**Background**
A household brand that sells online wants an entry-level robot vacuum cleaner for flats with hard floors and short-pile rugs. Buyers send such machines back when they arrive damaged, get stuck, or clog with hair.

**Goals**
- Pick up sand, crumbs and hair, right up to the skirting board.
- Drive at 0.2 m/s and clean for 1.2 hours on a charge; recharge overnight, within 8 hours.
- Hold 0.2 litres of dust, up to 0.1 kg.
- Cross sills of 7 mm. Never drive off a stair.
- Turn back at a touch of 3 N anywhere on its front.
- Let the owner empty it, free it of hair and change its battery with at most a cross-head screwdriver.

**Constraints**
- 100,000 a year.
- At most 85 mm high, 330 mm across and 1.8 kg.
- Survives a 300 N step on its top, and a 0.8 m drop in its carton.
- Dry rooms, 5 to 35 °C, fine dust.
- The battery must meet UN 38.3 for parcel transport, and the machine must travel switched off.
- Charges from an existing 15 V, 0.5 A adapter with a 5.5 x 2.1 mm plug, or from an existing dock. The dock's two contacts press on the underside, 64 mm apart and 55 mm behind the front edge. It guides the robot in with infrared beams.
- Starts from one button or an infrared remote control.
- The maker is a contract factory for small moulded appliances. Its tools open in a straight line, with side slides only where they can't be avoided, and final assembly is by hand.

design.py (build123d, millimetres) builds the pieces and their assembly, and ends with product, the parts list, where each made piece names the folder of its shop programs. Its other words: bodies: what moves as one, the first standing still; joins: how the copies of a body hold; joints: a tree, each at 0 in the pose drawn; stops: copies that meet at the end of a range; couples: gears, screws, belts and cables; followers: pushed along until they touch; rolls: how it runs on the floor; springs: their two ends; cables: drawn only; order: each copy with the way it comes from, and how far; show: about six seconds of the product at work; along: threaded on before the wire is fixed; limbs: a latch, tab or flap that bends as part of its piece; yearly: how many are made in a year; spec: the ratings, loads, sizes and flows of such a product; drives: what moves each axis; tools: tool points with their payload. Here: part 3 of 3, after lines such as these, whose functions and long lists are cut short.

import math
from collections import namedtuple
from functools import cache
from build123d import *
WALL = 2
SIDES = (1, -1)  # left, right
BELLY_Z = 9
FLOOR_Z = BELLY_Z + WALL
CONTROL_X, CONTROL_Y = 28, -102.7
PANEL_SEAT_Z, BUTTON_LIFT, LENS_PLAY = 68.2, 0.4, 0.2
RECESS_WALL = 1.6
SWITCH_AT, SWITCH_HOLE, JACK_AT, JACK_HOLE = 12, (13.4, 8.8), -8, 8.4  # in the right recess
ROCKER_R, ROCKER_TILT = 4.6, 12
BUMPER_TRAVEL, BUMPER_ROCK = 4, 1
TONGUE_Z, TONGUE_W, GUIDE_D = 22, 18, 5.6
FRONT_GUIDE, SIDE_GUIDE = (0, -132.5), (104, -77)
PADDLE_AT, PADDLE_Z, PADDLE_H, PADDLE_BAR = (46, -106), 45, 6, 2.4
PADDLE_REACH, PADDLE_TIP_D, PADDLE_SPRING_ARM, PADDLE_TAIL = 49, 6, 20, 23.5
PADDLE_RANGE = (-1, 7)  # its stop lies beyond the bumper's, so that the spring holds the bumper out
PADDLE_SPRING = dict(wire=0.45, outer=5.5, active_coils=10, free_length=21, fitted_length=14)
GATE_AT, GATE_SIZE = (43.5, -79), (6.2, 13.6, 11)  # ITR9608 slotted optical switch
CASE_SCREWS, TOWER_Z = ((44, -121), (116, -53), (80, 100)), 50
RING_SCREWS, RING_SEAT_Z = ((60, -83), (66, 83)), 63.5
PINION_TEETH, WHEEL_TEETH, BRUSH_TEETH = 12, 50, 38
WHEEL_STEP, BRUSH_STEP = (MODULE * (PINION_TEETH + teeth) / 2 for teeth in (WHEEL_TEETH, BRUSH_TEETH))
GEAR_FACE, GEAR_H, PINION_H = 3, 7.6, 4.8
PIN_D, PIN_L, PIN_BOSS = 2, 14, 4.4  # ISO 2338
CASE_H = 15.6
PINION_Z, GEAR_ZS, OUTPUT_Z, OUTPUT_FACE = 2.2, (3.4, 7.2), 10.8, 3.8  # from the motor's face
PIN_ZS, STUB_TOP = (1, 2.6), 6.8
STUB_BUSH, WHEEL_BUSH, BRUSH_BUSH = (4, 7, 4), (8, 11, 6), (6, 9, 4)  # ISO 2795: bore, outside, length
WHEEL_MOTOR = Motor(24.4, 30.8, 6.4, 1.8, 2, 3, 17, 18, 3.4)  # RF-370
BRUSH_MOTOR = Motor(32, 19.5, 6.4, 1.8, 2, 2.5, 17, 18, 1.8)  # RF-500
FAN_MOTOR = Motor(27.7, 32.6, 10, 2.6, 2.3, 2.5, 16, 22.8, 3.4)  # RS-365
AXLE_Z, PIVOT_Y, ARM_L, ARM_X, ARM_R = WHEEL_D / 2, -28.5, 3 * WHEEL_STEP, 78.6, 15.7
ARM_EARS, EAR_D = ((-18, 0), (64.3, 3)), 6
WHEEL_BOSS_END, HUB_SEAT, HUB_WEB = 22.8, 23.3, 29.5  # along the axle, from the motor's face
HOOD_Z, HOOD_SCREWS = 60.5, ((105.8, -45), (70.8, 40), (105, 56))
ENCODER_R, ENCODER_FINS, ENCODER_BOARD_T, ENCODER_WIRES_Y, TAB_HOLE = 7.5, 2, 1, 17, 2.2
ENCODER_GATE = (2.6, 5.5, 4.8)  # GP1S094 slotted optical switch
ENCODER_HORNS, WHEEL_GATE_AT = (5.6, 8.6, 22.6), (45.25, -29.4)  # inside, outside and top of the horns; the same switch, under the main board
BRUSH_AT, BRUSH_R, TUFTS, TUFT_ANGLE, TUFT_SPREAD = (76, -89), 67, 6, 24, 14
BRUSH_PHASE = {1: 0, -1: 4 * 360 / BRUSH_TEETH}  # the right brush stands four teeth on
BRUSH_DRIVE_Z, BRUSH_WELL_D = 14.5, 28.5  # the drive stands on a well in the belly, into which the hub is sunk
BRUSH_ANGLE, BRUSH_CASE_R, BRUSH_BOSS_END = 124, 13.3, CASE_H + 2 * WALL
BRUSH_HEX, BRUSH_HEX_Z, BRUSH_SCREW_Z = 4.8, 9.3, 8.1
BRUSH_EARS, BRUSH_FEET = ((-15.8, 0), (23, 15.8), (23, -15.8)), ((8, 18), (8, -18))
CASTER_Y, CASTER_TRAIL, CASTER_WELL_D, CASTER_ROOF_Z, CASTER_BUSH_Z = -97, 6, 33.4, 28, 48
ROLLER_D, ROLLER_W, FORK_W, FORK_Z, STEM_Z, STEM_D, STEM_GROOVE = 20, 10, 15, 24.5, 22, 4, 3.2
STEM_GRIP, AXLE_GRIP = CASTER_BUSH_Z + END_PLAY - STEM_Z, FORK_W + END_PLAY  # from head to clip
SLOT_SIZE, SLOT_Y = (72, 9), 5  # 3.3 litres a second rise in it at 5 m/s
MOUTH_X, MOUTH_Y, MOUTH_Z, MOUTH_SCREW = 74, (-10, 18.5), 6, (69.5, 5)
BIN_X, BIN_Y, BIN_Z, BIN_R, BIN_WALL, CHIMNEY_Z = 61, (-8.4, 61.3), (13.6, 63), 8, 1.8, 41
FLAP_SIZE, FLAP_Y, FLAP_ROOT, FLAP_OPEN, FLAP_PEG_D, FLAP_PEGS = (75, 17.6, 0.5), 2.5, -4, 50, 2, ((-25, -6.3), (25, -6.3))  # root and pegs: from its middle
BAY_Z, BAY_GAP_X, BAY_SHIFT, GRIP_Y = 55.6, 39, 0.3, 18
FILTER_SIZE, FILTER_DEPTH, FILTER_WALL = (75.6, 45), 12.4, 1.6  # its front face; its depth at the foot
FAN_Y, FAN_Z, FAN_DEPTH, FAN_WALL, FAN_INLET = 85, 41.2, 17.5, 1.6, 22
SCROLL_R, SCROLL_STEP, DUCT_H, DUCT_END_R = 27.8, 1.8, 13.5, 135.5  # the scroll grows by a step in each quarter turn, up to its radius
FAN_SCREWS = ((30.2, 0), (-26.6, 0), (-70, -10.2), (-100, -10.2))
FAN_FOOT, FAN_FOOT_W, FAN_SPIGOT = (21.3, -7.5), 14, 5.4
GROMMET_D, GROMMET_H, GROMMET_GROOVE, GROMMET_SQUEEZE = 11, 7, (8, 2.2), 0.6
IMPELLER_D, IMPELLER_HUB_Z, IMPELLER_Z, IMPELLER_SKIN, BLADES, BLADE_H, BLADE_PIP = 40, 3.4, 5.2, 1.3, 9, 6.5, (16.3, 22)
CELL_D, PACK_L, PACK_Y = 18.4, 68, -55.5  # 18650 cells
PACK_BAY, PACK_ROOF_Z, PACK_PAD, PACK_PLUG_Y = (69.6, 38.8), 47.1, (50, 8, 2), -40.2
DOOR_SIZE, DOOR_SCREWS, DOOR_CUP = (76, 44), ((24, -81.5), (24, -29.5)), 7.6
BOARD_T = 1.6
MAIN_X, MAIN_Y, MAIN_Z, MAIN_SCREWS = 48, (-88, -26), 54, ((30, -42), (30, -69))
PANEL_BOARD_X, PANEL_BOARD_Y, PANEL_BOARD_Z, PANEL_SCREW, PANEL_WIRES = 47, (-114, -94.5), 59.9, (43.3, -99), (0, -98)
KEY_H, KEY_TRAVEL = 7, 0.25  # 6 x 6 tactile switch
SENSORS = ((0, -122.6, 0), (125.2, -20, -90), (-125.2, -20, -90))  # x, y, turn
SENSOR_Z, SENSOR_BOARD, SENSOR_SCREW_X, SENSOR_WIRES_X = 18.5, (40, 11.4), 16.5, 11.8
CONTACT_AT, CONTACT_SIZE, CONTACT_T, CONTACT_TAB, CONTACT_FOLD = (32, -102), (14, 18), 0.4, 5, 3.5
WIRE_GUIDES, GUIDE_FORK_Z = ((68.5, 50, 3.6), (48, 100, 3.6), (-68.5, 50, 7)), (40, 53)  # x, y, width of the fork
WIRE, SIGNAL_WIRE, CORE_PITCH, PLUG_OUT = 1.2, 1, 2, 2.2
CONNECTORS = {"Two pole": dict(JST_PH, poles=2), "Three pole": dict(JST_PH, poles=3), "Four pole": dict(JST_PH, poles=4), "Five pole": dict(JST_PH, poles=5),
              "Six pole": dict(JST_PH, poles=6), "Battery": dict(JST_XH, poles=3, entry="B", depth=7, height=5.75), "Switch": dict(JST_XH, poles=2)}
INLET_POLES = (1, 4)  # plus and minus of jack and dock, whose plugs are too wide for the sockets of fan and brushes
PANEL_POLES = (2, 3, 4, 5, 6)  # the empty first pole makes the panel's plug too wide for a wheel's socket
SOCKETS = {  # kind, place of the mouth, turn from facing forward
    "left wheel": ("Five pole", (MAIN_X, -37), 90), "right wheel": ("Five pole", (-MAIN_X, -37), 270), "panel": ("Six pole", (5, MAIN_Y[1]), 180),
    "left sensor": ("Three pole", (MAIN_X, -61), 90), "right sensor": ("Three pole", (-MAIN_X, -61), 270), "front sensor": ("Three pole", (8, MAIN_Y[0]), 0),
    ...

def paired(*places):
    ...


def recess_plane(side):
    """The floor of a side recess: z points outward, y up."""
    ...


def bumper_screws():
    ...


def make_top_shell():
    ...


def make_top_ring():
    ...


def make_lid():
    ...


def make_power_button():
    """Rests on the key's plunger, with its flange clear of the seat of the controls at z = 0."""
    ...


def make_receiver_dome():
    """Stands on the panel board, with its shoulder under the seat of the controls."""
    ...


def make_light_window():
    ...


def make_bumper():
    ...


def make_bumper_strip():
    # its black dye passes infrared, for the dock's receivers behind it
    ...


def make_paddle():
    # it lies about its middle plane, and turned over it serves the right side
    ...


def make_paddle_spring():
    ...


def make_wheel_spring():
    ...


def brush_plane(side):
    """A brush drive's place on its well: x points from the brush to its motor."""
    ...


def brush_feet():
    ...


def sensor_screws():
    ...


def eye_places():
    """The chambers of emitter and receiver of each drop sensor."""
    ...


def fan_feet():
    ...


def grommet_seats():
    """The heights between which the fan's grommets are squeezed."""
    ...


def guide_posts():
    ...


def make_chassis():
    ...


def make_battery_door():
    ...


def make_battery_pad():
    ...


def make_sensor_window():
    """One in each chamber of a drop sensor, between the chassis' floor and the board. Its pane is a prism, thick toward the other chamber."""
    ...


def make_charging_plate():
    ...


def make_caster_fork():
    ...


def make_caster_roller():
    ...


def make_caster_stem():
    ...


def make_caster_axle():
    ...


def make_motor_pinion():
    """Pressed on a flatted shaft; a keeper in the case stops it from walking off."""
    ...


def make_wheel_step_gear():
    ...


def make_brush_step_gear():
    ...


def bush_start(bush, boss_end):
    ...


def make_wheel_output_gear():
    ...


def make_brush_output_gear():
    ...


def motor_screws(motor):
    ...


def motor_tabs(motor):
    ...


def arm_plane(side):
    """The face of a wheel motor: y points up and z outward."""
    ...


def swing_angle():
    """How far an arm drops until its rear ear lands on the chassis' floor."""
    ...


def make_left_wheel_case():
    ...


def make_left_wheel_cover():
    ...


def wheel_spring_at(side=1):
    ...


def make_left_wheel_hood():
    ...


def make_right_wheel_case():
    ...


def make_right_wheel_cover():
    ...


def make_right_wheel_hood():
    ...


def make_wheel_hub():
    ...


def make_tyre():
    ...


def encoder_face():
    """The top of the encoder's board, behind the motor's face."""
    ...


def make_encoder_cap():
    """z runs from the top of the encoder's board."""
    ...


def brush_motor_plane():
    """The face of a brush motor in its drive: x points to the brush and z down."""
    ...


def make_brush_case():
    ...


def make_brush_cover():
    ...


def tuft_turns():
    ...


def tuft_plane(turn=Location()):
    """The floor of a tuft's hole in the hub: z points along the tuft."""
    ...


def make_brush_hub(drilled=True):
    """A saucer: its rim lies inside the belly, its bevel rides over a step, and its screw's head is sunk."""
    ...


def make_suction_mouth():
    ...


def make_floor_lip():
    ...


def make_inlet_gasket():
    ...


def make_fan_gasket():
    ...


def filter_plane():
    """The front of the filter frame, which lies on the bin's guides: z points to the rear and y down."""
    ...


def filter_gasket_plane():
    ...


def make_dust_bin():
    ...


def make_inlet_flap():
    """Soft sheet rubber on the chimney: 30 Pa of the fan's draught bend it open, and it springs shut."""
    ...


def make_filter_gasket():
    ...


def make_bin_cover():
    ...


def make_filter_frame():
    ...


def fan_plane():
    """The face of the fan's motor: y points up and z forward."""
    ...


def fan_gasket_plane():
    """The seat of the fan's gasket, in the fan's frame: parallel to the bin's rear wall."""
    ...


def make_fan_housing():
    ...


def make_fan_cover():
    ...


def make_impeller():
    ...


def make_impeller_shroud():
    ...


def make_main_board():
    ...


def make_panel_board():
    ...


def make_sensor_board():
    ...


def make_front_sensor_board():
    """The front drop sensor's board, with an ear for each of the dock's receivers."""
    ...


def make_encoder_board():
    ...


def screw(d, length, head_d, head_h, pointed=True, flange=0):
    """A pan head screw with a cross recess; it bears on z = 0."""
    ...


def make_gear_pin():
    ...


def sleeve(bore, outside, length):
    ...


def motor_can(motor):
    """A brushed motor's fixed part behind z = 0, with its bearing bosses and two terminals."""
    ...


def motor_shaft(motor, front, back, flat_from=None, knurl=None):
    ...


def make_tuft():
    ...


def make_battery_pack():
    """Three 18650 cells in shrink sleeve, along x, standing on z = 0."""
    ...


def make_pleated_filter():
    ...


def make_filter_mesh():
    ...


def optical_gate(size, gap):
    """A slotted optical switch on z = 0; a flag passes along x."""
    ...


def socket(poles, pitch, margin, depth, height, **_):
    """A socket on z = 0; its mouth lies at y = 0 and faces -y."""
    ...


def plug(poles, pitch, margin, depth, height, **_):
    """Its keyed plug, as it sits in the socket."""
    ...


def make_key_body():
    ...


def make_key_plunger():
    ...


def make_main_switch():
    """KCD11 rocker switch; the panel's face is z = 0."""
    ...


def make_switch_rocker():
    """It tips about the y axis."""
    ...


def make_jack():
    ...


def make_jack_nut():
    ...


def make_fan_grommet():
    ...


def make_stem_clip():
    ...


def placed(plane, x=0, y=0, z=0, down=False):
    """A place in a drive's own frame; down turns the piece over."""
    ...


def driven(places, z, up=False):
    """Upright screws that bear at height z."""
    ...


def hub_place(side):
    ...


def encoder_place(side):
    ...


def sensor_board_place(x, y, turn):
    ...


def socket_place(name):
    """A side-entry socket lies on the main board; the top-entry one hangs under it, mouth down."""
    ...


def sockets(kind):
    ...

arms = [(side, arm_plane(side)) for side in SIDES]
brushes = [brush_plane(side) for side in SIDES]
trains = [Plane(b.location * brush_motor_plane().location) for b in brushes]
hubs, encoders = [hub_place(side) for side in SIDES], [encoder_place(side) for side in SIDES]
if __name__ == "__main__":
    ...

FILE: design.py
    fan, caster, controls = fan_plane(), Pos(0, CASTER_Y), recess_plane(-1)
    stem_at, axle_at = caster * Pos(0, 0, STEM_Z), caster * Pos(FORK_W / 2 + 0.05, CASTER_TRAIL, ROLLER_D / 2) * Rot(0, -90, 0)
    panel_top = PANEL_BOARD_Z + BOARD_T
    spring_x, spring_y = PADDLE_AT[0] - PADDLE_SPRING_ARM, PADDLE_AT[1] - PADDLE_BAR / 2

    short_screw, long_screw, large_screw = screw(2.2, 6.5, 4.2, 1.8), screw(2.2, 9.5, 4.2, 1.8), screw(2.9, 9.5, 5.5, 2.4)
    flange_screw, motor_screw, wheel_motor_screw = screw(2.9, 9.5, 5.5, 2.4, flange=10), screw(2.5, 5, 5, 2.1, pointed=False), screw(3, 5, 5.6, 2.4, pointed=False)
    pinion, pin, tuft = make_motor_pinion(), make_gear_pin(), make_tuft()
    wheel_gear, wheel_output, wheel_hub, tyre = make_wheel_step_gear(), make_wheel_output_gear(), make_wheel_hub(), make_tyre()
    brush_gear, brush_output, brush_case, brush_cover, brush_hub = make_brush_step_gear(), make_brush_output_gear(), make_brush_case(), make_brush_cover(), make_brush_hub()
    wheel_can, brush_can = motor_can(WHEEL_MOTOR), motor_can(BRUSH_MOTOR)
    shaft_end, rear_end = PINION_Z + PINION_H + 0.5, encoder_face() + ENCODER_GATE[2] + 1.5
    wheel_shaft = motor_shaft(WHEEL_MOTOR, shaft_end, rear_end, PINION_Z + 0.4, knurl=(0.8 - rear_end, 4 - rear_end))
    brush_shaft = motor_shaft(BRUSH_MOTOR, shaft_end, BRUSH_MOTOR.length + 1, PINION_Z + 0.4)
    fan_shaft = motor_shaft(FAN_MOTOR, 12, FAN_MOTOR.length + 1, knurl=(IMPELLER_HUB_Z + 0.4, IMPELLER_HUB_Z + 4.4))
    stem_clip = make_stem_clip()
    stub_bush, wheel_bush, brush_bush = (sleeve(*sizes) for sizes in (STUB_BUSH, WHEEL_BUSH, BRUSH_BUSH))
    encoder_board, encoder_gate, encoder_cap = make_encoder_board(), optical_gate(ENCODER_GATE, 3), make_encoder_cap()
    wheel_spring, paddle_spring, paddle, bumper_gate = make_wheel_spring(), make_paddle_spring(), make_paddle(), optical_gate(GATE_SIZE, 5)
    sensor_board, sensor_window, charging_plate, grommet = make_sensor_board(), make_sensor_window(), make_charging_plate(), make_fan_grommet()
    receptacles, plugs = ({kind: part(**sizes) for kind, sizes in CONNECTORS.items()} for part in (socket, plug))

    assembly = Compound(children=[
        Location() * make_chassis(),  # Chassis-1
        Location() * make_top_shell(),  # Top shell-1
        Location() * make_top_ring(),  # Top ring-1
        Location() * make_lid(),  # Lid-1
        *[at * large_screw for at in driven(paired(*CASE_SCREWS), TOWER_Z - WALL, up=True)],  # Case screw
        *[at * short_screw for at in driven(paired(*RING_SCREWS), RING_SEAT_Z - 1.8, up=True)],  # Ring screw
        Pos(-CONTROL_X, CONTROL_Y, PANEL_SEAT_Z) * make_power_button(),  # Power button-1
        Location() * make_light_window(),  # Light window-1
        Pos(CONTROL_X, CONTROL_Y, panel_top) * make_receiver_dome(),  # Receiver dome-1
        Pos(0, 0, PANEL_BOARD_Z) * make_panel_board(),  # Panel board-1
        Pos(-CONTROL_X, CONTROL_Y, panel_top) * make_key_body(),  # Key switch-1
        Pos(-CONTROL_X, CONTROL_Y, panel_top) * make_key_plunger(),  # Key plunger-1
        *[at * short_screw for at in driven(paired(PANEL_SCREW), PANEL_BOARD_Z, up=True)],  # Panel screw
        placed(controls, SWITCH_AT) * make_main_switch(),  # Main switch-1
        placed(controls, SWITCH_AT) * Rot(0, -ROCKER_TILT, 0) * make_switch_rocker(),  # Switch rocker-1
        placed(controls, JACK_AT) * make_jack(),  # Charging jack-1
        placed(controls, JACK_AT, 0, -RECESS_WALL, down=True) * make_jack_nut(),  # Jack nut-1
        Location() * make_bumper(),  # Bumper-1
        Location() * make_bumper_strip(),  # Bumper strip-1
        *[at * long_screw for at in driven(bumper_screws(), TONGUE_Z, up=True)],  # Bumper screw
        *[at * flange_screw for at in driven(guide_posts(), TONGUE_Z + WALL + 0.3)],  # Flange screw
        *[at * flange_screw for at in driven(paired(PADDLE_AT), PADDLE_Z + PADDLE_H / 2 + 0.3)],  # Flange screw
        *[at * flange_screw for at in driven(fan_feet(), grommet_seats()[1])],  # Flange screw
        *[Pos(side * PADDLE_AT[0], PADDLE_AT[1], PADDLE_Z) * Rot(0, 90 - 90 * side, 0) * paddle for side in SIDES],  # Paddle
        *[Pos(side * spring_x, spring_y, PADDLE_Z) * Rot(90, 0, 0) * paddle_spring for side in SIDES],  # Paddle spring
        placed(arms[0][1]) * make_left_wheel_case(),  # Left wheel case-1
        placed(arms[1][1]) * make_right_wheel_case(),  # Right wheel case-1
        placed(arms[0][1]) * make_left_wheel_cover(),  # Left wheel cover-1
        placed(arms[1][1]) * make_right_wheel_cover(),  # Right wheel cover-1
        *[placed(arm, side * x, y, CASE_H + WALL) * long_screw for side, arm in arms for x, y in ARM_EARS],  # Arm screw
        *[placed(arm) * wheel_can for _, arm in arms],  # Wheel motor
        *[placed(arm) * wheel_shaft for _, arm in arms],  # Wheel rotor
        *[placed(arm, *at, WALL) * wheel_motor_screw for _, arm in arms for at in motor_screws(WHEEL_MOTOR)],  # Wheel motor screw
        *[placed(train, *at, WALL) * motor_screw for train in trains for at in motor_screws(BRUSH_MOTOR)],  # Motor screw
        *[placed(fan, *at, WALL) * motor_screw for at in motor_screws(FAN_MOTOR)],  # Motor screw
        *[placed(frame, z=PINION_Z) * pinion for frame in (arms[0][1], arms[1][1], *trains)],  # Motor pinion
        *[placed(arm, side * k * WHEEL_STEP, 0, z) * pin for side, arm in arms for k, z in enumerate(PIN_ZS, 1)],  # Gear pin
        *[placed(train, k * BRUSH_STEP, 0, z) * pin for train in trains for k, z in enumerate(PIN_ZS, 1)],  # Gear pin
        *[placed(arm, side * k * WHEEL_STEP, 0, z) * wheel_gear for side, arm in arms for k, z in enumerate(GEAR_ZS, 1)],  # Wheel step gear
        *[placed(arm, side * ARM_L) * wheel_output for side, arm in arms],  # Wheel output gear
        *[placed(arm, side * ARM_L, 0, STUB_TOP - STUB_BUSH[2]) * stub_bush for side, arm in arms],  # Stub bush
        *[placed(train, 3 * BRUSH_STEP, 0, STUB_TOP - STUB_BUSH[2]) * stub_bush for train in trains],  # Stub bush
        *[placed(arm, side * ARM_L, 0, bush_start(WHEEL_BUSH, WHEEL_BOSS_END)) * wheel_bush for side, arm in arms],  # Wheel bush
        *[placed(train, 3 * BRUSH_STEP, 0, bush_start(BRUSH_BUSH, BRUSH_BOSS_END)) * brush_bush for train in trains],  # Brush bush
        *[placed(arm, side * ARM_L) * wheel_hub for side, arm in arms],  # Wheel hub
        *[placed(arm, side * ARM_L) * tyre for side, arm in arms],  # Tyre
        *[placed(arm, side * ARM_L, 0, HUB_WEB + WALL) * large_screw for side, arm in arms],  # Wheel screw
        *[at * Pos(0, 0, -ENCODER_BOARD_T) * encoder_board for at in encoders],  # Encoder board
        *[at * Pos(0, ENCODER_R) * encoder_gate for at in encoders],  # Encoder gate
        *[at * encoder_cap for at in encoders],  # Encoder cap
        *[Pos(*wheel_spring_at(side), AXLE_Z + ARM_R) * wheel_spring for side in SIDES],  # Wheel spring
        Location() * make_left_wheel_hood(),  # Left wheel hood-1
        Location() * make_right_wheel_hood(),  # Right wheel hood-1
        *[at * large_screw for at in driven(paired(*HOOD_SCREWS), AXLE_Z + WALL)],  # Hood screw
        *[placed(b) * brush_case for b in brushes],  # Brush case
        *[placed(b) * brush_cover for b in brushes],  # Brush cover
        *[placed(b, *at, CASE_H + WALL) * long_screw for b in brushes for at in BRUSH_EARS],  # Brush cover screw
        *[at * large_screw for at in driven(brush_feet(), BRUSH_DRIVE_Z + CASE_H)],  # Brush drive screw
        *[placed(train) * brush_can for train in trains],  # Brush motor
        *[placed(train) * brush_shaft for train in trains],  # Brush rotor
        *[placed(train, k * BRUSH_STEP, 0, z) * brush_gear for train in trains for k, z in enumerate(GEAR_ZS, 1)],  # Brush step gear
        *[placed(train, 3 * BRUSH_STEP) * Rot(0, 0, -BRUSH_PHASE[side]) * brush_output for side, train in zip(SIDES, trains)],  # Brush output gear
        *[at * brush_hub for at in hubs],  # Brush hub
        *[at * turn * tuft for at in hubs for turn in tuft_turns()],  # Tuft
        *[at * short_screw for at in driven(paired(BRUSH_AT), BRUSH_SCREW_Z, up=True)],  # Brush screw
        caster * make_caster_fork(),  # Caster fork-1
        caster * Pos(0, CASTER_TRAIL, ROLLER_D / 2) * Rot(0, 90, 0) * make_caster_roller(),  # Caster roller-1
        stem_at * make_caster_stem(),  # Caster stem-1
        axle_at * make_caster_axle(),  # Caster axle-1
        *[at * Pos(0, 0, grip + 0.02) * stem_clip for at, grip in ((stem_at, STEM_GRIP), (axle_at, AXLE_GRIP))],  # Stem clip
        Location() * make_suction_mouth(),  # Suction mouth-1
        Location() * make_floor_lip(),  # Floor lip-1
        *[at * long_screw for at in driven(paired(MOUTH_SCREW), MOUTH_Z + 1.2, up=True)],  # Mouth screw
        Pos(0, SLOT_Y, FLOOR_Z) * make_inlet_gasket(),  # Inlet gasket-1
        Location() * make_dust_bin(),  # Dust bin-1
        Pos(0, FLAP_Y, CHIMNEY_Z) * make_inlet_flap(),  # Inlet flap-1
        placed(filter_gasket_plane()) * make_filter_gasket(),  # Filter gasket-1
        Location() * make_bin_cover(),  # Bin cover-1
        placed(filter_plane()) * make_filter_frame(),  # Filter frame-1
        placed(filter_plane(), z=FILTER_WALL) * make_filter_mesh(),  # Filter mesh-1
        placed(filter_plane(), z=FILTER_WALL + 0.3) * make_pleated_filter(),  # Pleated filter-1
        placed(fan) * make_fan_housing(),  # Fan housing-1
        placed(fan) * make_fan_cover(),  # Fan cover-1
        placed(fan) * placed(fan_gasket_plane()) * make_fan_gasket(),  # Fan gasket-1
        *[placed(fan, *at, FAN_DEPTH + WALL) * long_screw for at in FAN_SCREWS],  # Fan screw
        placed(fan) * motor_can(FAN_MOTOR),  # Fan motor-1
        placed(fan) * fan_shaft,  # Fan rotor-1
        placed(fan) * make_impeller(),  # Impeller-1
        placed(fan) * make_impeller_shroud(),  # Impeller shroud-1
        *[Pos(*at, FAN_Z) * grommet for at in fan_feet()],  # Fan grommet
        Pos(0, PACK_Y, PACK_ROOF_Z - PACK_PAD[2]) * make_battery_pad(),  # Battery pad-1
        Pos(0, PACK_Y, FLOOR_Z) * make_battery_pack(),  # Battery pack-1
        Location() * make_battery_door(),  # Battery door-1
        *[at * long_screw for at in driven(paired(*DOOR_SCREWS), FLOOR_Z, up=True)],  # Door screw
        *[Pos(*at, BELLY_Z) * charging_plate for at in paired(CONTACT_AT)],  # Charging plate
        *[at * Pos(0, 0, FLOOR_Z) * sensor_window for at in eye_places()],  # Sensor window
        sensor_board_place(*SENSORS[0]) * make_front_sensor_board(),  # Front sensor board-1
        *[sensor_board_place(*at) * sensor_board for at in SENSORS[1:]],  # Sensor board
        *[at * short_screw for at in driven(sensor_screws(), SENSOR_Z + BOARD_T)],  # Sensor screw
        Pos(0, 0, MAIN_Z) * make_main_board(),  # Main board-1
        *[at * short_screw for at in driven(paired(*MAIN_SCREWS), MAIN_Z + BOARD_T)],  # Board screw
        *[Pos(*at, MAIN_Z) * Rot(180, 0, 0) * bumper_gate for at in paired(GATE_AT)],  # Bumper gate
        *[Pos(*at, MAIN_Z) * Rot(180, 0, 90) * encoder_gate for at in paired(WHEEL_GATE_AT)],  # Wheel gate
        *[socket_place(name) * receptacles["Two pole"] for name in sockets("Two pole")],  # Two pole socket
        *[socket_place(name) * receptacles["Three pole"] for name in sockets("Three pole")],  # Three pole socket
        *[socket_place(name) * receptacles["Four pole"] for name in sockets("Four pole")],  # Four pole socket
        *[socket_place(name) * receptacles["Five pole"] for name in sockets("Five pole")],  # Five pole socket
        socket_place("panel") * receptacles["Six pole"],  # Six pole socket-1
        socket_place("battery") * receptacles["Battery"],  # Battery socket-1
        socket_place("switch") * receptacles["Switch"],  # Switch socket-1
        *[socket_place(name) * plugs["Two pole"] for name in sockets("Two pole")],  # Two pole plug
        *[socket_place(name) * plugs["Three pole"] for name in sockets("Three pole")],  # Three pole plug
        *[socket_place(name) * plugs["Four pole"] for name in sockets("Four pole")],  # Four pole plug
        *[socket_place(name) * plugs["Five pole"] for name in sockets("Five pole")],  # Five pole plug
        socket_place("panel") * plugs["Six pole"],  # Six pole plug-1
        socket_place("battery") * plugs["Battery"],  # Battery plug-1
        socket_place("switch") * plugs["Switch"],  # Switch plug-1
    ])


# ---------------------------------------------------------------- the product
X, Y, Z = [1, 0, 0], [0, 1, 0], [0, 0, 1]
BACK_Y, DOWN = [0, -1, 0], [0, 0, -1]
HANDS = (("left", 1, 1), ("right", -1, 2))  # name, side, number of its copies
GLOSS, SATIN, BLACK, NATURAL = "#141416 plastic", "#1c1c1e plastic", "black plastic", "white plastic"
WHEEL_RATIO, BRUSH_RATIO = WHEEL_TEETH / PINION_TEETH, BRUSH_TEETH / PINION_TEETH
SWING = swing_angle()


def copies(piece, *numbers):
    return [f"{piece}-{n}" for n in numbers]


def nth(piece, n, each):
    """The copies that belong to the n-th of several like units."""
    return copies(piece, *range(each * (n - 1) + 1, each * n + 1))


def made(name, material, finish, **more):
    return {name: {"folder": name.lower().replace(" ", "_"), "material": material, "finish": finish, **more}}


def bought(name, sold_as, finish=None, material=None, grams=None, **more):
    given = {"finish": finish, "material": material, "grams": grams}
    return {name: {"bought": sold_as, **{key: value for key, value in given.items() if value}, **more}}


def bought_motor(name, rotor, sizes, sold_as, grams):
    taps = [{"male": False, "d": sizes.screw, "pitch": {2.5: 0.45, 3: 0.5}[sizes.screw], "from": [*at, 0], "to": [*at, -4]} for at in motor_screws(sizes)]
    return bought(name, sold_as, "zinc steel", "steel", grams, threads=taps) | bought(rotor, sold_as, "steel", "steel")


def put(what, way=None, travel=30, **more):
    return {"put": [what] if isinstance(what, str) else what, **({"from": list(way), "travel": travel} if way else {}), **more}


def connector(half, name):
    kind = SOCKETS[name][0]
    return f"{kind} {half}-{sockets(kind).index(name) + 1}"


def point(place, *at):
    return [round(v, 2) for v in (place * Pos(*at)).position]


def way(place, *along):
    return [round(v, 4) for v in (place * Pos(*along)).position - place.position]


pieces = {}
for name, finish in (("Chassis", SATIN), ("Top shell", GLOSS), ("Top ring", GLOSS), ("Lid", "#2a2a2c plastic"), ("Bumper", SATIN), ("Bumper strip", SATIN),
                     ("Power button", GLOSS), ("Battery door", SATIN), ("Suction mouth", SATIN), ("Wheel hub", BLACK), ("Brush case", BLACK),
                     ("Brush cover", BLACK), ("Left wheel case", BLACK), ("Right wheel case", BLACK), ("Left wheel cover", BLACK), ("Right wheel cover", BLACK),
                     ("Left wheel hood", BLACK), ("Right wheel hood", BLACK), ("Dust bin", "clear"), ("Bin cover", "clear"), ("Filter frame", "grey plastic"),
                     ("Fan housing", "light grey plastic"), ("Fan cover", "light grey plastic")):
    pieces |= made(name, "ABS", finish)
for name, finish in (("Motor pinion", NATURAL), ("Wheel step gear", NATURAL), ("Brush step gear", NATURAL), ("Encoder cap", BLACK), ("Paddle", BLACK), ("Caster fork", BLACK),
                     ("Impeller", NATURAL), ("Impeller shroud", NATURAL)):
    pieces |= made(name, "acetal (POM)", finish)
for name, material, finish in (("Wheel output gear", "PA6-GF30", NATURAL), ("Brush output gear", "PA6", NATURAL), ("Caster roller", "PA6", NATURAL), ("Brush hub", "PP", BLACK),
                               ("Light window", "PC", "#1a1a20 plastic"), ("Receiver dome", "PC", "#0c0c10 plastic"), ("Sensor window", "PC", "clear"),
                               ("Tyre", "TPE", "dark grey rubber"), ("Floor lip", "TPE", "grey rubber"), ("Inlet flap", "rubber", "grey rubber"),
                               *((name, "foam", "dark grey foam") for name in ("Inlet gasket", "Filter gasket", "Fan gasket", "Battery pad")),
                               ("Wheel spring", "stainless steel 304", "stainless steel"), ("Paddle spring", "stainless steel 304", "stainless steel"),
                               *((name, "cold-heading steel C10C", "zinc steel") for name in ("Caster stem", "Caster axle")),
                               *((f"{board} board", "FR4", "green") for board in ("Main", "Panel", "Sensor", "Front sensor", "Encoder"))):
    pieces |= made(name, material, finish)
pieces |= made("Charging plate", "brass C260", "nickel", set=True)
# the motors' screws have a nylon locking patch, which their standard names leave out
for size, uses in (("TAPPING 2.2x6.5", ("Ring", "Panel", "Brush", "Sensor", "Board")), ("TAPPING 2.2x9.5", ("Bumper", "Arm", "Brush cover", "Mouth", "Fan", "Door")),
                   ("TAPPING 2.9x9.5", ("Case", "Wheel", "Hood", "Brush drive")), ("ISO7045 M2.5x5", ("Motor",)), ("ISO7045 M3x5", ("Wheel motor",))):
    for use in uses:
        pieces |= bought(f"{use} screw", size)
for kind, sizes in CONNECTORS.items():
    for half, sold_as in (("socket", "JST {entry}{poles}B-{series} socket {amps} A"), ("plug", "JST {series} keyed plug, {poles} poles, {amps} A")):
        pieces |= bought(f"{kind} {half}", sold_as.format(**sizes), NATURAL, "PA6", 0.1 * sizes["poles"])
for piece in (
        bought("Flange screw", "flange head tapping screw 2.9 x 9.5, flange 10", "zinc steel", "steel", 1.1,
               threads=[{"male": True, "d": 2.9, "pitch": -1.3, "from": [0, 0, 0], "to": [0, 0, -9.5]}]),
        bought("Gear pin", f"ISO2338 {PIN_D}x{PIN_L}"), bought("Stem clip", f"DIN6799 {STEM_GROOVE}"),
        *(bought(f"{use} bush", "oiled sintered bronze bush ISO 2795 {} x {} x {}".format(*sizes), "bronze", "bronze")
          for use, sizes in (("Stub", STUB_BUSH), ("Wheel", WHEEL_BUSH), ("Brush", BRUSH_BUSH))),
        bought("Charging jack", "JACK 5.5x2.1"), bought("Jack nut", "ISO4035 M8x1"),
        bought_motor("Wheel motor", "Wheel rotor", WHEEL_MOTOR, "DC motor RF-370 12 V 1.5 W, 4900 rpm, 2.3 mN m, flat in front, knurl on the rear shaft", 50),
        bought_motor("Brush motor", "Brush rotor", BRUSH_MOTOR, "DC motor RF-500 12 V 1 W, 4700 rpm, 1.6 mN m, shaft with flat", 45),
        bought_motor("Fan motor", "Fan rotor", FAN_MOTOR, "DC motor RS-365 12 V 10 W, 17000 rpm, 3.5 mN m, knurled shaft", 56),
        bought("Battery pack", "lithium battery pack 3S 18650, 11.1 V 2200 mAh, with protection board and thermistor", "blue plastic", "steel", 140),
        bought("Main switch", "rocker switch KCD11 3 A", BLACK, "PA6", 2), bought("Switch rocker", "rocker switch KCD11 3 A", BLACK, "PA6", 0.3),
        bought("Key switch", "tactile switch 6 x 6 x 7, 1.6 N, spring return", BLACK, "PA6", 0.2), bought("Key plunger", "tactile switch 6 x 6 x 7, 1.6 N, spring return", BLACK, "PA6", 0.1),
        bought("Bumper gate", "slotted optical switch ITR9608", BLACK, "PC", 0.8), bought("Encoder gate", "slotted optical switch GP1S094", BLACK, "PC", 0.2),
        bought("Wheel gate", "slotted optical switch GP1S094", BLACK, "PC", 0.2),
        bought("Tuft", "tuft of nylon bristles 0.2 x 63, folded round its wire staple", "#8c8c8c plastic", "PA6", 0.3, flexible=True),
        bought("Fan grommet", f"rubber grommet, bore {FAN_SPIGOT}, groove {GROMMET_GROOVE[0]} x {GROMMET_GROOVE[1]}, 40 Shore A", "black rubber", "rubber", 0.5),
        bought("Filter mesh", "polyester filter mesh 72 x 42", NATURAL, "fabric", 0.3), bought("Pleated filter", "pleated H10 filter 72 x 42 x 10", "white paper", "paper", 4)):
    pieces |= piece

bodies = {
    "frame": ["Chassis-1"],
    "bumper": ["Bumper-1", "Bumper strip-1", *nth("Bumper screw", 1, 5)],
    "caster": ["Caster fork-1", "Caster stem-1", "Caster axle-1", *nth("Stem clip", 1, 2)],
    "caster roller": ["Caster roller-1"],
    "fan": ["Fan rotor-1", "Impeller-1", "Impeller shroud-1"],
    "rocker": ["Switch rocker-1"],
    "button": ["Power button-1", "Key plunger-1"],
}
joints = [
    {"name": "bumper", "type": "turn-slide", "on": "frame", "moves": "bumper", "at": [*FRONT_GUIDE, TONGUE_Z + 1], "axis": Y, "about": Z,
     "range": {"slide": [0, BUMPER_TRAVEL], "turn": [-BUMPER_ROCK, BUMPER_ROCK]}},
    {"name": "caster swivel", "type": "hinge", "on": "frame", "moves": "caster", "at": [0, CASTER_Y, CASTER_ROOF_Z + 4], "axis": Z},
    {"name": "caster roller", "type": "hinge", "on": "caster", "moves": "caster roller", "at": [0, CASTER_Y + CASTER_TRAIL, ROLLER_D / 2], "axis": X},
    {"name": "fan", "type": "hinge", "on": "frame", "moves": "fan", "at": [0, FAN_Y + 5, FAN_Z], "axis": Y},
    {"name": "main switch", "type": "hinge", "on": "frame", "moves": "rocker", "at": point(recess_plane(-1).location, SWITCH_AT, 0, 0),
     "axis": way(recess_plane(-1).location, *Y), "range": [0, 2 * ROCKER_TILT], "holds_by": ["Switch rocker-1", "Main switch-1"]},
    {"name": "button", "type": "slide", "on": "frame", "moves": "button", "at": [-CONTROL_X, CONTROL_Y, PANEL_SEAT_Z], "axis": DOWN, "range": [0, KEY_TRAVEL],
     "holds_by": ["Key plunger-1", "Key switch-1"]},
]
stops = [{"joint": "bumper.slide", "at": at, "between": ["Bumper strip-1", "Chassis-1"]} for at in (0, BUMPER_TRAVEL)]
stops.append({"joint": "button", "at": KEY_TRAVEL, "between": ["Key plunger-1", "Key switch-1"]})  # the upper stop is inside the key
joins = [["Caster stem-1", "Caster fork-1", "press"], ["Impeller-1", "Fan rotor-1", "press"], ["Impeller shroud-1", "Impeller-1", "weld"],
         ["Fan gasket-1", "Fan cover-1", "glue"], ["Inlet gasket-1", "Chassis-1", "glue"], ["Battery pad-1", "Chassis-1", "glue"],
         ["Filter gasket-1", "Dust bin-1", "glue"], ["Inlet flap-1", "Dust bin-1", "glue"],
         *([grommet, "Fan housing-1", "press"] for grommet in nth("Fan grommet", 1, 2)),
         ["Lid-1", "Top shell-1", "snap"], ["Bin cover-1", "Dust bin-1", "snap"], ["Main switch-1", "Top shell-1", "snap"],
         ["Key switch-1", "Panel board-1", "solder"], ["Power button-1", "Key plunger-1", "rests"],
         ["Pleated filter-1", "Filter frame-1", "press"]]  # its soft edge is pushed in by hand, and pulls out again
joins += [[connector("socket", name), "Main board-1", "solder"] for name in SOCKETS]
joins += [[connector("plug", name), connector("socket", name), "press"] for name in SOCKETS]  # a plug holds by its contacts and lock ramps, and pulls out by hand
couples, followers, springs, wheel_steps, brush_steps = [], [], [], [], []
drives = [{"joint": "fan", "by": ["Fan motor-1", "Fan rotor-1"], "rated": 0.0035, "peak": 0.017, "speed": 102000}]

for hand, side, n in HANDS:
    arm, train = arm_plane(side).location, brush_plane(side).location * brush_motor_plane().location
    case, cover, hood = (f"{hand.title()} wheel {part}-1" for part in ("case", "cover", "hood"))
    bodies |= {
        f"{hand} arm": [case, cover, *copies("Wheel motor", n), *nth("Arm screw", n, 2), *nth("Wheel motor screw", n, 2), *nth("Gear pin", n, 2),
                        *(f"{piece}-{n}" for piece in ("Stub bush", "Wheel bush", "Encoder board", "Encoder gate"))],
        f"{hand} wheel": [f"{piece}-{n}" for piece in ("Wheel output gear", "Wheel hub", "Tyre", "Wheel screw")],
        f"{hand} wheel rotor": [f"{piece}-{n}" for piece in ("Wheel rotor", "Motor pinion", "Encoder cap")],
        f"{hand} brush": [f"Brush output gear-{n}", f"Brush hub-{n}", f"Brush screw-{n}", *nth("Tuft", n, TUFTS)],
        f"{hand} brush rotor": [f"Brush rotor-{n}", f"Motor pinion-{n + 2}"],
        f"{hand} paddle": [f"Paddle-{n}"],
    }
    joints += [{"name": f"{hand} swing", "type": "hinge", "on": "frame", "moves": f"{hand} arm", "at": point(arm, 0, 0, CASE_H / 2), "axis": [-1, 0, 0],
                "range": [0, SWING], "lifted": True, "holds_by": "load"},  # the robot's weight holds it up on its stop; over a hollow its spring drops it
               {"name": f"{hand} paddle", "type": "hinge", "on": "frame", "moves": f"{hand} paddle", "at": [side * PADDLE_AT[0], PADDLE_AT[1], PADDLE_Z],
                "axis": [0, 0, side], "range": list(PADDLE_RANGE)}]
    stops += [{"joint": f"{hand} swing", "at": 0, "between": [case, hood]}, {"joint": f"{hand} swing", "at": SWING, "between": [case, "Chassis-1"]},
              {"joint": f"{hand} paddle", "at": PADDLE_RANGE[0], "between": [f"Paddle-{n}", "Chassis-1"]}]
    followers.append({"joint": f"{hand} paddle", "between": [f"Paddle-{n}", "Bumper-1"], "toward": -1})
    peg = [side * (PADDLE_AT[0] - PADDLE_SPRING_ARM), PADDLE_AT[1] - PADDLE_BAR / 2, PADDLE_Z]
    springs += [{"copy": f"Wheel spring-{n}", "from": [f"{hand} arm", [*wheel_spring_at(side), AXLE_Z + ARM_R]], "to": ["frame", [*wheel_spring_at(side), HOOD_Z - WALL]]},
                {"copy": f"Paddle spring-{n}", "from": [f"{hand} paddle", peg], "to": ["frame", [peg[0], peg[1] - PADDLE_SPRING["fitted_length"], PADDLE_Z]]}]

    # the two gear trains, from the output back to the motor
    for work, frame, on, step, axis, ratio, pinion in (("wheel", arm, f"{hand} arm", side * WHEEL_STEP, X, WHEEL_RATIO, n), ("brush", train, "frame", BRUSH_STEP, [0, 0, -side], BRUSH_RATIO, n + 2)):
        names = [f"{hand} {work} rotor", f"{hand} {work} first gear", f"{hand} {work} second gear", f"{hand} {work}"]
        gears = [f"Motor pinion-{pinion}", *nth(f"{work.title()} step gear", n, 2), f"{work.title()} output gear-{n}"]
        bodies |= {names[1]: [gears[1]], names[2]: [gears[2]]}
        joints += [{"name": name, "type": "hinge", "on": on, "moves": name, "at": point(frame, k * step, 0, z), "axis": axis} for k, (name, z) in enumerate(zip(names, (0, 7, 11, 17)))]
        couples += [{"follows": names[k], "drive": names[k + 1], "ratio": -ratio, "between": [gears[k], gears[k + 1]]} for k in (2, 1, 0)]
        joins.append([gears[0], f"{work.title()} rotor-{n}", "press"])
    drives += [{"joint": f"{hand} wheel", "by": [f"Wheel motor-{n}", f"Wheel rotor-{n}"], "rated": 0.1, "peak": 0.3, "speed": 405},  # its bridge limits the peak
               {"joint": f"{hand} brush", "by": [f"Brush motor-{n}", f"Brush rotor-{n}"], "rated": 0.03, "peak": 0.15, "speed": 890}]
    joins += [[f"Encoder cap-{n}", f"Wheel rotor-{n}", "press"], [f"Tyre-{n}", f"Wheel hub-{n}", "press"], [f"Encoder gate-{n}", f"Encoder board-{n}", "solder"],
              [f"Encoder board-{n}", f"Wheel motor-{n}", "solder"], [f"Bumper gate-{n}", "Main board-1", "solder"], [f"Wheel gate-{n}", "Main board-1", "solder"],
              [f"Charging plate-{n}", "Chassis-1", "stake"],  # its two tabs are folded over the floor
              *([part, case, "press"] for part in (*nth("Gear pin", n, 2), f"Stub bush-{n}")), [f"Wheel bush-{n}", cover, "press"],
              *([part, f"Brush cover-{n}", "press"] for part in (*nth("Gear pin", n + 2, 2), f"Stub bush-{n + 2}")), [f"Brush bush-{n}", f"Brush case-{n}", "press"],
              *([tuft, f"Brush hub-{n}", "press"] for tuft in nth("Tuft", n, TUFTS))]  # the staple's ends bite into the hole's wall

    out, inward = [side, 0, 0], [-side, 0, 0]
    wheel_steps += [
        {"group": f"{hand} encoder", "steps": [put(f"Encoder board-{n}"), put(f"Encoder gate-{n}", inward)]},
        {"group": f"{hand} wheel", "steps": [put(f"Wheel hub-{n}"), put(f"Tyre-{n}", inward)]},
        {"group": f"{hand} wheel cover", "steps": [put(cover), put(f"Wheel bush-{n}", inward)]},
        {"group": f"{hand} arm", "steps": [
            put(case), put([*nth("Gear pin", n, 2), f"Stub bush-{n}"], out), put([f"Wheel motor-{n}", f"Wheel rotor-{n}"], inward), put(nth("Wheel motor screw", n, 2), out),
            put(f"Motor pinion-{n}", out), *(put(gear, out) for gear in nth("Wheel step gear", n, 2)), put(f"Wheel output gear-{n}", out), put(f"@{hand} wheel cover", out),
            put(nth("Arm screw", n, 2), out), put(f"@{hand} wheel", out), put(f"Wheel screw-{n}", out), put(f"@{hand} encoder", inward), put(f"Encoder cap-{n}", inward)]},
        put(f"@{hand} arm", Z, 70), put(f"Wheel spring-{n}", Z), put(hood, Z, 40), put(copies("Hood screw", n, n + 2, n + 4), Z, 45)]
    brush_steps += [
        {"group": f"{hand} brush case", "steps": [put(f"Brush case-{n}"), put(f"Brush bush-{n}", Z)]},
        {"group": f"{hand} brush drive", "steps": [
            put(f"Brush cover-{n}"), put([*nth("Gear pin", n + 2, 2), f"Stub bush-{n + 2}"], DOWN), put([f"Brush motor-{n}", f"Brush rotor-{n}"], Z),
            put(nth("Motor screw", n, 2), DOWN), put(f"Motor pinion-{n + 2}", DOWN), *(put(gear, DOWN) for gear in nth("Brush step gear", n, 2)),
            put(f"Brush output gear-{n}", DOWN), put(f"@{hand} brush case", DOWN), put(nth("Brush cover screw", n, 3), Z)]},
        put(f"@{hand} brush drive", Z, 60), put(nth("Brush drive screw", n, 2), Z, 40),
        {"group": f"{hand} brush", "steps": [put(f"Brush hub-{n}"), *(put(tuft, way(hub_place(side) * tuft_plane(turn).location, *Z), 15) for tuft, turn in zip(nth("Tuft", n, TUFTS), tuft_turns()))]}]

TOP_SOCKETS, SHELL_LEADS = [name for name in SOCKETS if name != "battery"], ("panel", "switch", "jack")
plug_in = {name: put(connector("plug", name), way(socket_place(name), 0, -1, 0), 9) for name in TOP_SOCKETS}
wall_out = list(recess_plane(-1).z_dir)
to_filter = list(filter_plane().z_dir)
order = [
    put("Chassis-1"), put(nth("Charging plate", 1, 2), DOWN, 15),
    {"group": "caster", "steps": [put("Caster fork-1"), put("Caster stem-1", DOWN), put("Caster roller-1", DOWN), put("Caster axle-1", X), put("Stem clip-2", DOWN, 8)]},
    put("@caster", DOWN, 40), put("Stem clip-1", [-1, 0, 0], 8),
    {"group": "mouth", "steps": [put("Suction mouth-1"), put("Floor lip-1", Z)]}, put("@mouth", DOWN), put(nth("Mouth screw", 1, 2), DOWN), put("Inlet gasket-1", Z, 50),
    put(nth("Sensor window", 1, 6), Z), put(["Front sensor board-1", *nth("Sensor board", 1, 2)], Z), put(nth("Sensor screw", 1, 6), Z),
    *brush_steps, *wheel_steps,
    {"group": "impeller", "steps": [put("Impeller-1"), put("Impeller shroud-1", BACK_Y)]},
    {"group": "fan", "steps": [put("Fan housing-1"), put(["Fan motor-1", "Fan rotor-1"], Y), put(nth("Motor screw", 3, 2), BACK_Y), put("@impeller", BACK_Y),
                               put("Fan cover-1", BACK_Y), put(nth("Fan screw", 1, 4), BACK_Y), put("Fan gasket-1", BACK_Y), put(nth("Fan grommet", 1, 2), Y, 15)]},
    put("@fan", Z, 60), put(copies("Flange screw", 6, 7), Z, 50),
    put("Bumper strip-1", Z, 50), put(copies("Flange screw", 1, 2, 3), Z, 40),
    put(nth("Paddle", 1, 2), Z), put(copies("Flange screw", 4, 5), Z), put(nth("Paddle spring", 1, 2), Z, 15),
    {"group": "main board", "steps": [put("Main board-1"), put([connector("socket", name) for name in TOP_SOCKETS], Z), put(["Battery socket-1", *nth("Bumper gate", 1, 2), *nth("Wheel gate", 1, 2)], DOWN)]},
    put("@main board", Z), put(nth("Board screw", 1, 4), Z), *(plug_in[name] for name in TOP_SOCKETS if name not in SHELL_LEADS),
    # panel board, switch and jack come with their leads; the switch's plug passes its hole, the jack's is clicked on its wires after the nut
    {"group": "panel", "steps": [put("Panel board-1"), put(["Key switch-1", "Key plunger-1"], Z)]},
    {"group": "top", "steps": [put("Top shell-1"), put("Top ring-1", Z), put(nth("Ring screw", 1, 4), DOWN), put(["Power button-1", "Light window-1", "Receiver dome-1"], DOWN),
                               put("@panel", DOWN), put(nth("Panel screw", 1, 2), DOWN), put(["Main switch-1", "Switch rocker-1"], wall_out, 25),
                               put("Charging jack-1", wall_out, 25), put("Jack nut-1", [-v for v in wall_out], 15)]},
    # the finished top lies upside down ahead of the chassis while its three leads are plugged in; their loops are laid in as it is closed
    *(plug_in[name] for name in SHELL_LEADS),
    put("@top", Z, 60), put(nth("Case screw", 1, 6), DOWN, 55), put("Bumper-1", Z, 60), put(nth("Bumper screw", 1, 5), DOWN),
    put("Battery pad-1", DOWN, 45), put("Battery plug-1", DOWN, 45), put("Battery pack-1", DOWN, 45), put("Battery door-1", DOWN), put(nth("Door screw", 1, 4), DOWN),
    put(["@left brush", "@right brush"], DOWN), put(nth("Brush screw", 1, 2), DOWN),
    {"group": "filter", "steps": [put("Filter frame-1"), put("Filter mesh-1", to_filter), put("Pleated filter-1", to_filter)]},
    {"group": "bin", "steps": [put("Dust bin-1"), put("Inlet flap-1", Z), put("Filter gasket-1", list(filter_gasket_plane().y_dir), 55),
                               put("@filter", [-v for v in filter_plane().y_dir], 55), put("Bin cover-1", Z)]},
    put("@bin", Z, 70), put("Lid-1", Z),
]


def pole(name, k, ahead):
    """Where the k-th wire leaves its plug."""
    sizes = CONNECTORS[SOCKETS[name][0]]
    x = sizes["pitch"] * (k - (sizes["poles"] + 1) / 2)
    return [point(socket_place(name), x, -PLUG_OUT - run, sizes["height"] / 2) for run in (0, ahead)]


def wire(colour, corners, to="frame", d=WIRE):
    """A wire from the frame along straight runs, rounded at each corner; it ends on the body named."""
    path = [Vector(corner) for corner in corners]
    runs = [b - a for a, b in zip(path, path[1:])]
    bends = [math.tan(math.radians(a.get_angle(b)) / 2) for a, b in zip(runs, runs[1:])]
    stations = [(path[0], runs[0])]
    for k, (corner, bend) in enumerate(zip(path[1:], bends)):
        radius = min(8 * d, *(runs[k + j].length / (bend + ([0, *bends, 0][k + 2 * j])) for j in (0, 1)))
        for run, end in ((runs[k], -1), (runs[k + 1], 1)):
            stations.append((corner + run.normalized() * end * radius * bend, run))
    stations.append((path[-1], runs[-1]))
    stations = [s for s, after in zip(stations, stations[1:]) if (after[0] - s[0]).length > d] + stations[-1:]
    stations[0] = (path[0], runs[0])
    through = [["frame", [round(v, 2) for v in at], [round(v, 3) for v in along.normalized()]] for at, along in stations]
    through[-1][0] = to
    return {"d": d, "finish": f"{colour} plastic", "through": through}


def harness(name, colours, ahead, corners, board, middle, along, to="frame"):
    """Wires side by side from a plug, round the corners, into a row of holes in a board."""
    wires = []
    for k, colour in enumerate(colours, 1):
        centre = (len(colours) + 1) / 2
        start = pole(name, k, ahead)
        end = point(board, *(Vector(middle) + Vector(along) * CORE_PITCH * (k - centre)))
        first, last = Vector(start[0]) - Vector(pole(name, centre, ahead)[0]), Vector(end) - Vector(point(board, *middle))
        shares = [(j + 1) / len(corners) for j in range(len(corners))]
        wires.append(wire(colour, [*start, *(Vector(at) + first * (1 - t) + last * t for at, t in zip(corners, shares)), end], to, SIGNAL_WIRE))
    return wires


# Supply: pack 11.1 V (12.6 V full, 3 A protection, thermistor) -> 3 wires -> 3 A fuse -> main switch (2 wires) -> motor rail, 1.3 A running, 3 A peak.
# The main switch cuts all drives. Logic rail: 3.3 V, 65 mA at work, from an MCP1703A that two diodes feed from the motor rail or the charging rail.
# A 13 V suppressor on the motor rail takes what the wheel motors generate when the robot is pushed along with its switch off.
# Sensor rail: 3.3 V, 42 mA, switched by the controller, for encoders, bumper and wheel gates, pull-ups and the dock's receivers. Standby takes under 1 mA.
# Flash rail: 3.3 V, 60 mA pulses for the drop sensors' emitters; the controller subtracts the dark reading.
# Charging rail: 15 V, 0.5 A from the jack (2 wires) or the plates (2 wires) -> diodes -> a switch -> CN3763 charger, 0.4 A up to 12.6 V within 1 % -> fuse -> pack.
# The controller reads the thermistor, and can only permit or stop the charge; the pack charges with the main switch off too.
# Wheel motors, 0.13 A: a DRV8870 each, which limits them to 0.33 A; with the encoder's 3.3 V, ground and pulse they take 5 wires. No brakes.
# Brush motors, 0.1 A, 0.5 A stalled, and fan motor, 0.8 A, started by a ramp: an AO3400, a resettable fuse and a flyback diode each, 2 wires each.
# The controller reads a shunt under each brush's switch, and stops the robot when one jams.
# Drop sensors: an analogue input each, 3 wires each. Bumper and wheel gates: digital inputs, soldered under the main board.
# A drop sensor that sees no reflection, or a wheel gate that is dark, stops both wheels.
# The dock's two receivers: digital inputs, 3 wires and the front drop sensor's ground.
# Start/stop button, status lights and the remote control's receiver: controller pins, 5 wires to the panel board.
POLARITY = ((1, "red"), (2, "black"))
SENSOR_CORES, sensor_holes = ("red", "white", "black"), (SENSOR_WIRES_X, 0, 0)
cables = []
for name, side, colours in (("front sensor", 1, SENSOR_CORES), ("homing", -1, ("green", "red", "blue"))):
    x = side * SENSOR_WIRES_X
    cables += harness(name, colours, 10, [(x, -112, 50), (x, SENSORS[0][1], 38)], sensor_board_place(*SENSORS[0]), (x, 0, 0), [0, side, 0])
# the panel's lead, 220 long, lies in a service loop over the main board
for k, colour in enumerate(("blue", "red", "green", "black", "white"), 1):
    (start, ahead), lane, z = pole("panel", PANEL_POLES[k - 1], 6), WIRE * (3 - k), 65.3
    x, y = PANEL_WIRES[0] + CORE_PITCH * (3 - k), PANEL_WIRES[1]
    loop = [(start[0], ahead[1]), (start[0], -38 - lane), (lane - 38, -38 - lane), (lane - 38, lane - 56), (lane + 38, lane - 56), (lane + 38, -74 - lane), (x, -74 - lane), (x, y)]
    cables.append(wire(colour, [start, ahead, *((*at, z) for at in loop), (x, y, PANEL_BOARD_Z + BOARD_T)], d=SIGNAL_WIRE))
# the battery's lead lies in a loop beside the pack, long enough to draw the pack out and reach its plug
for k, colour in enumerate(("red", "yellow", "black"), 1):
    start, x, y = pole("battery", k, 0)[0], -25 + 1.5 * k, PACK_PLUG_Y - 2 + 1.3 * k
    cables.append(wire(colour, [start, (start[0], y, 39), (28, y, 39), (28, y, 31.5), (x, y, 31.5), (x, y, 40), (x, PACK_Y + 8.75, 40)]))
for hand, side, n in HANDS:
    encoder_holes, sensor = (0, ENCODER_WIRES_Y, -ENCODER_BOARD_T), sensor_board_place(*SENSORS[n])
    cables += harness(f"{hand} wheel", ("orange", "red", "white", "black", "blue"), 13, [(side * 63, *point(encoder_place(side), *encoder_holes)[1:])],
                      encoder_place(side), encoder_holes, [-1, 0, 0], f"{hand} arm")
    cables += harness(f"{hand} sensor", SENSOR_CORES, 48, [(side * 105.5, -53, 50), (side * 107, -36, 36), (*point(sensor, *sensor_holes)[:2], 33)], sensor, sensor_holes, [0, 1, 0])
    near, far = (point(brush_plane(side).location * brush_motor_plane().location, *tab, -BRUSH_MOTOR.length - 1.1) for tab in motor_tabs(BRUSH_MOTOR)[::-1])
    # both brush motors stand alike: plus goes to the near terminal on the right and to the far one on the left, so that the brushes turn against each other
    (near_pole, to_near), (far_pole, to_far) = POLARITY[::-side]
    cables += [wire(to_near, [*pole(f"{hand} brush", near_pole, 7), (side * 57.5, *near[1:]), near]),
               wire(to_far, [*pole(f"{hand} brush", far_pole, 13), (side * 67, -58, far[2]), (side * 66, *far[1:]), far])]


def service_loop(name, k, ahead, lane):
    """The start of a wire of switch or jack: from its plug down beside the bin, 105 to the rear through a fork, back and up."""
    start, corner = pole(name, k, ahead)
    x, low, high = WIRE_GUIDES[2][0] + 1.5 * lane, GUIDE_FORK_Z[0] + 1, GUIDE_FORK_Z[0] + 10
    return [start, corner, (x, *corner[1:]), (x, corner[1], low), (x, 90, low), (x, 90, high), (x, -10.5, high), (x, -10.5, 63.5)]


for k, colour in POLARITY:
    end, inlet, (channel, rear, _), wall = SIDES[k - 1], INLET_POLES[k - 1], WIRE_GUIDES, recess_plane(-1).location
    z, terminal = 39.4 + 1.5 * k, (end * FAN_MOTOR.tab_pitch / 2, FAN_Y + FAN_MOTOR.length + 2.6, FAN_Z)
    tab = (-end * CONTACT_AT[0], CONTACT_AT[1] + CONTACT_SIZE[1] / 2 - 1)
    lug, pin = SWITCH_AT - 2.5 * end, point(wall, JACK_AT - 1.5 * end, 2.9, -11)
    to_switch, to_jack = service_loop("switch", k, 8.75 + 0.75 * end, k - 0.5), service_loop("jack", inlet, 5.75 + 0.75 * end, k - 2.5)
    cables += [
        wire(colour, [*pole("fan", k, 3.5 + 1.5 * k), (58, -19 + 1.5 * k, 54), (channel[0], -14, z + 7), (channel[0], 10, z), (channel[0], 70, z), (rear[0], 88, z),
                      (rear[0], 123.5 + 2.5 * k, z), (terminal[0], 123.5 + 2.5 * k, FAN_Z), terminal]),
        wire(colour, [*pole("dock", inlet, 4.2), (22 - end, -93.5, 48), *[(12, -88, 42), (-24, -88, 42)] * (end > 0), (*tab, 32), (*tab, FLOOR_Z + CONTACT_T)]),
        wire("red", [*to_switch, (to_switch[-1][0], -30 + 2.5 * end, 63.5), (-96, -30 + 2.5 * end, 63), point(wall, lug, 17, -25), point(wall, lug, 0, -24), point(wall, lug, 0, -16)]),
        wire(colour, [*to_jack, (to_jack[-1][0], -21 + end, 63.5), (*pin[:2], 63), pin])]


product = {
    "name": "Robot vacuum cleaner",
    "yearly": 100000,
    "pieces": pieces,
    "bodies": bodies,
    "joins": joins,
    "joints": joints,
    "stops": stops,
    "couples": couples,
    "followers": followers,
    "springs": springs,
    "limbs": [{"name": "inlet flap", "of": "Inlet flap-1", "box": [[-FLAP_SIZE[0], FLAP_ROOT, -1], [FLAP_SIZE[0], FLAP_SIZE[1], 1]],
               "at": [0, FLAP_Y + FLAP_ROOT, CHIMNEY_Z + FLAP_SIZE[2] / 2], "axis": X, "range": [0, FLAP_OPEN]}],
    "drives": drives,
    "tools": [{"on": "Dust bin-1", "at": [0, GRIP_Y, CHIMNEY_Z], "payload_kg": 0.1}],
    "rolls": {"along": BACK_Y, "wheels": [["left wheel", "Tyre-1"], ["right wheel", "Tyre-2"], ["caster roller", "Caster roller-1"]]},
    "cables": cables,
    "order": order,
    "show": [
        {"move": {"main switch": 2 * ROCKER_TILT}, "seconds": 0.3},
        {"move": {"button": KEY_TRAVEL}, "seconds": 0.3},
        {"move": {"button": 0}, "light": True, "seconds": 0.3},
        {"move": {"inlet flap": FLAP_OPEN, "fan": 1000}, "seconds": 0.4},
        {"move": {"roll": 700, "left brush": 3100, "right brush": 3100, "fan": 13600}, "seconds": 3.5, "steady": True},
        {"move": {"roll": 705, "bumper.slide": BUMPER_TRAVEL, "left brush": 3370, "right brush": 3370, "fan": 14700}, "seconds": 0.3, "steady": True},
        {"move": {"roll": 690, "bumper.slide": 0, "caster swivel": 180, "left brush": 3800, "right brush": 3800, "fan": 16500}, "seconds": 0.5, "steady": True},
        {"move": {"roll": 620, "left brush": 4320, "right brush": 4320, "fan": 18720}, "seconds": 0.6, "steady": True},
    ],
    "spec": {"size": [285, 300, 76.5], "grams": 1500, "volts": 11.1, "watts": 14, "run_hours": 1.2,
             "flows": [{"of": "air", "in": [0, SLOT_Y, FLOOR_Z], "out": [-105, FAN_Y - FAN_DEPTH / 2, FAN_Z - SCROLL_R + DUCT_H / 2],
                        "open": {"inlet flap": FLAP_OPEN}, "bore": 3}]},
}
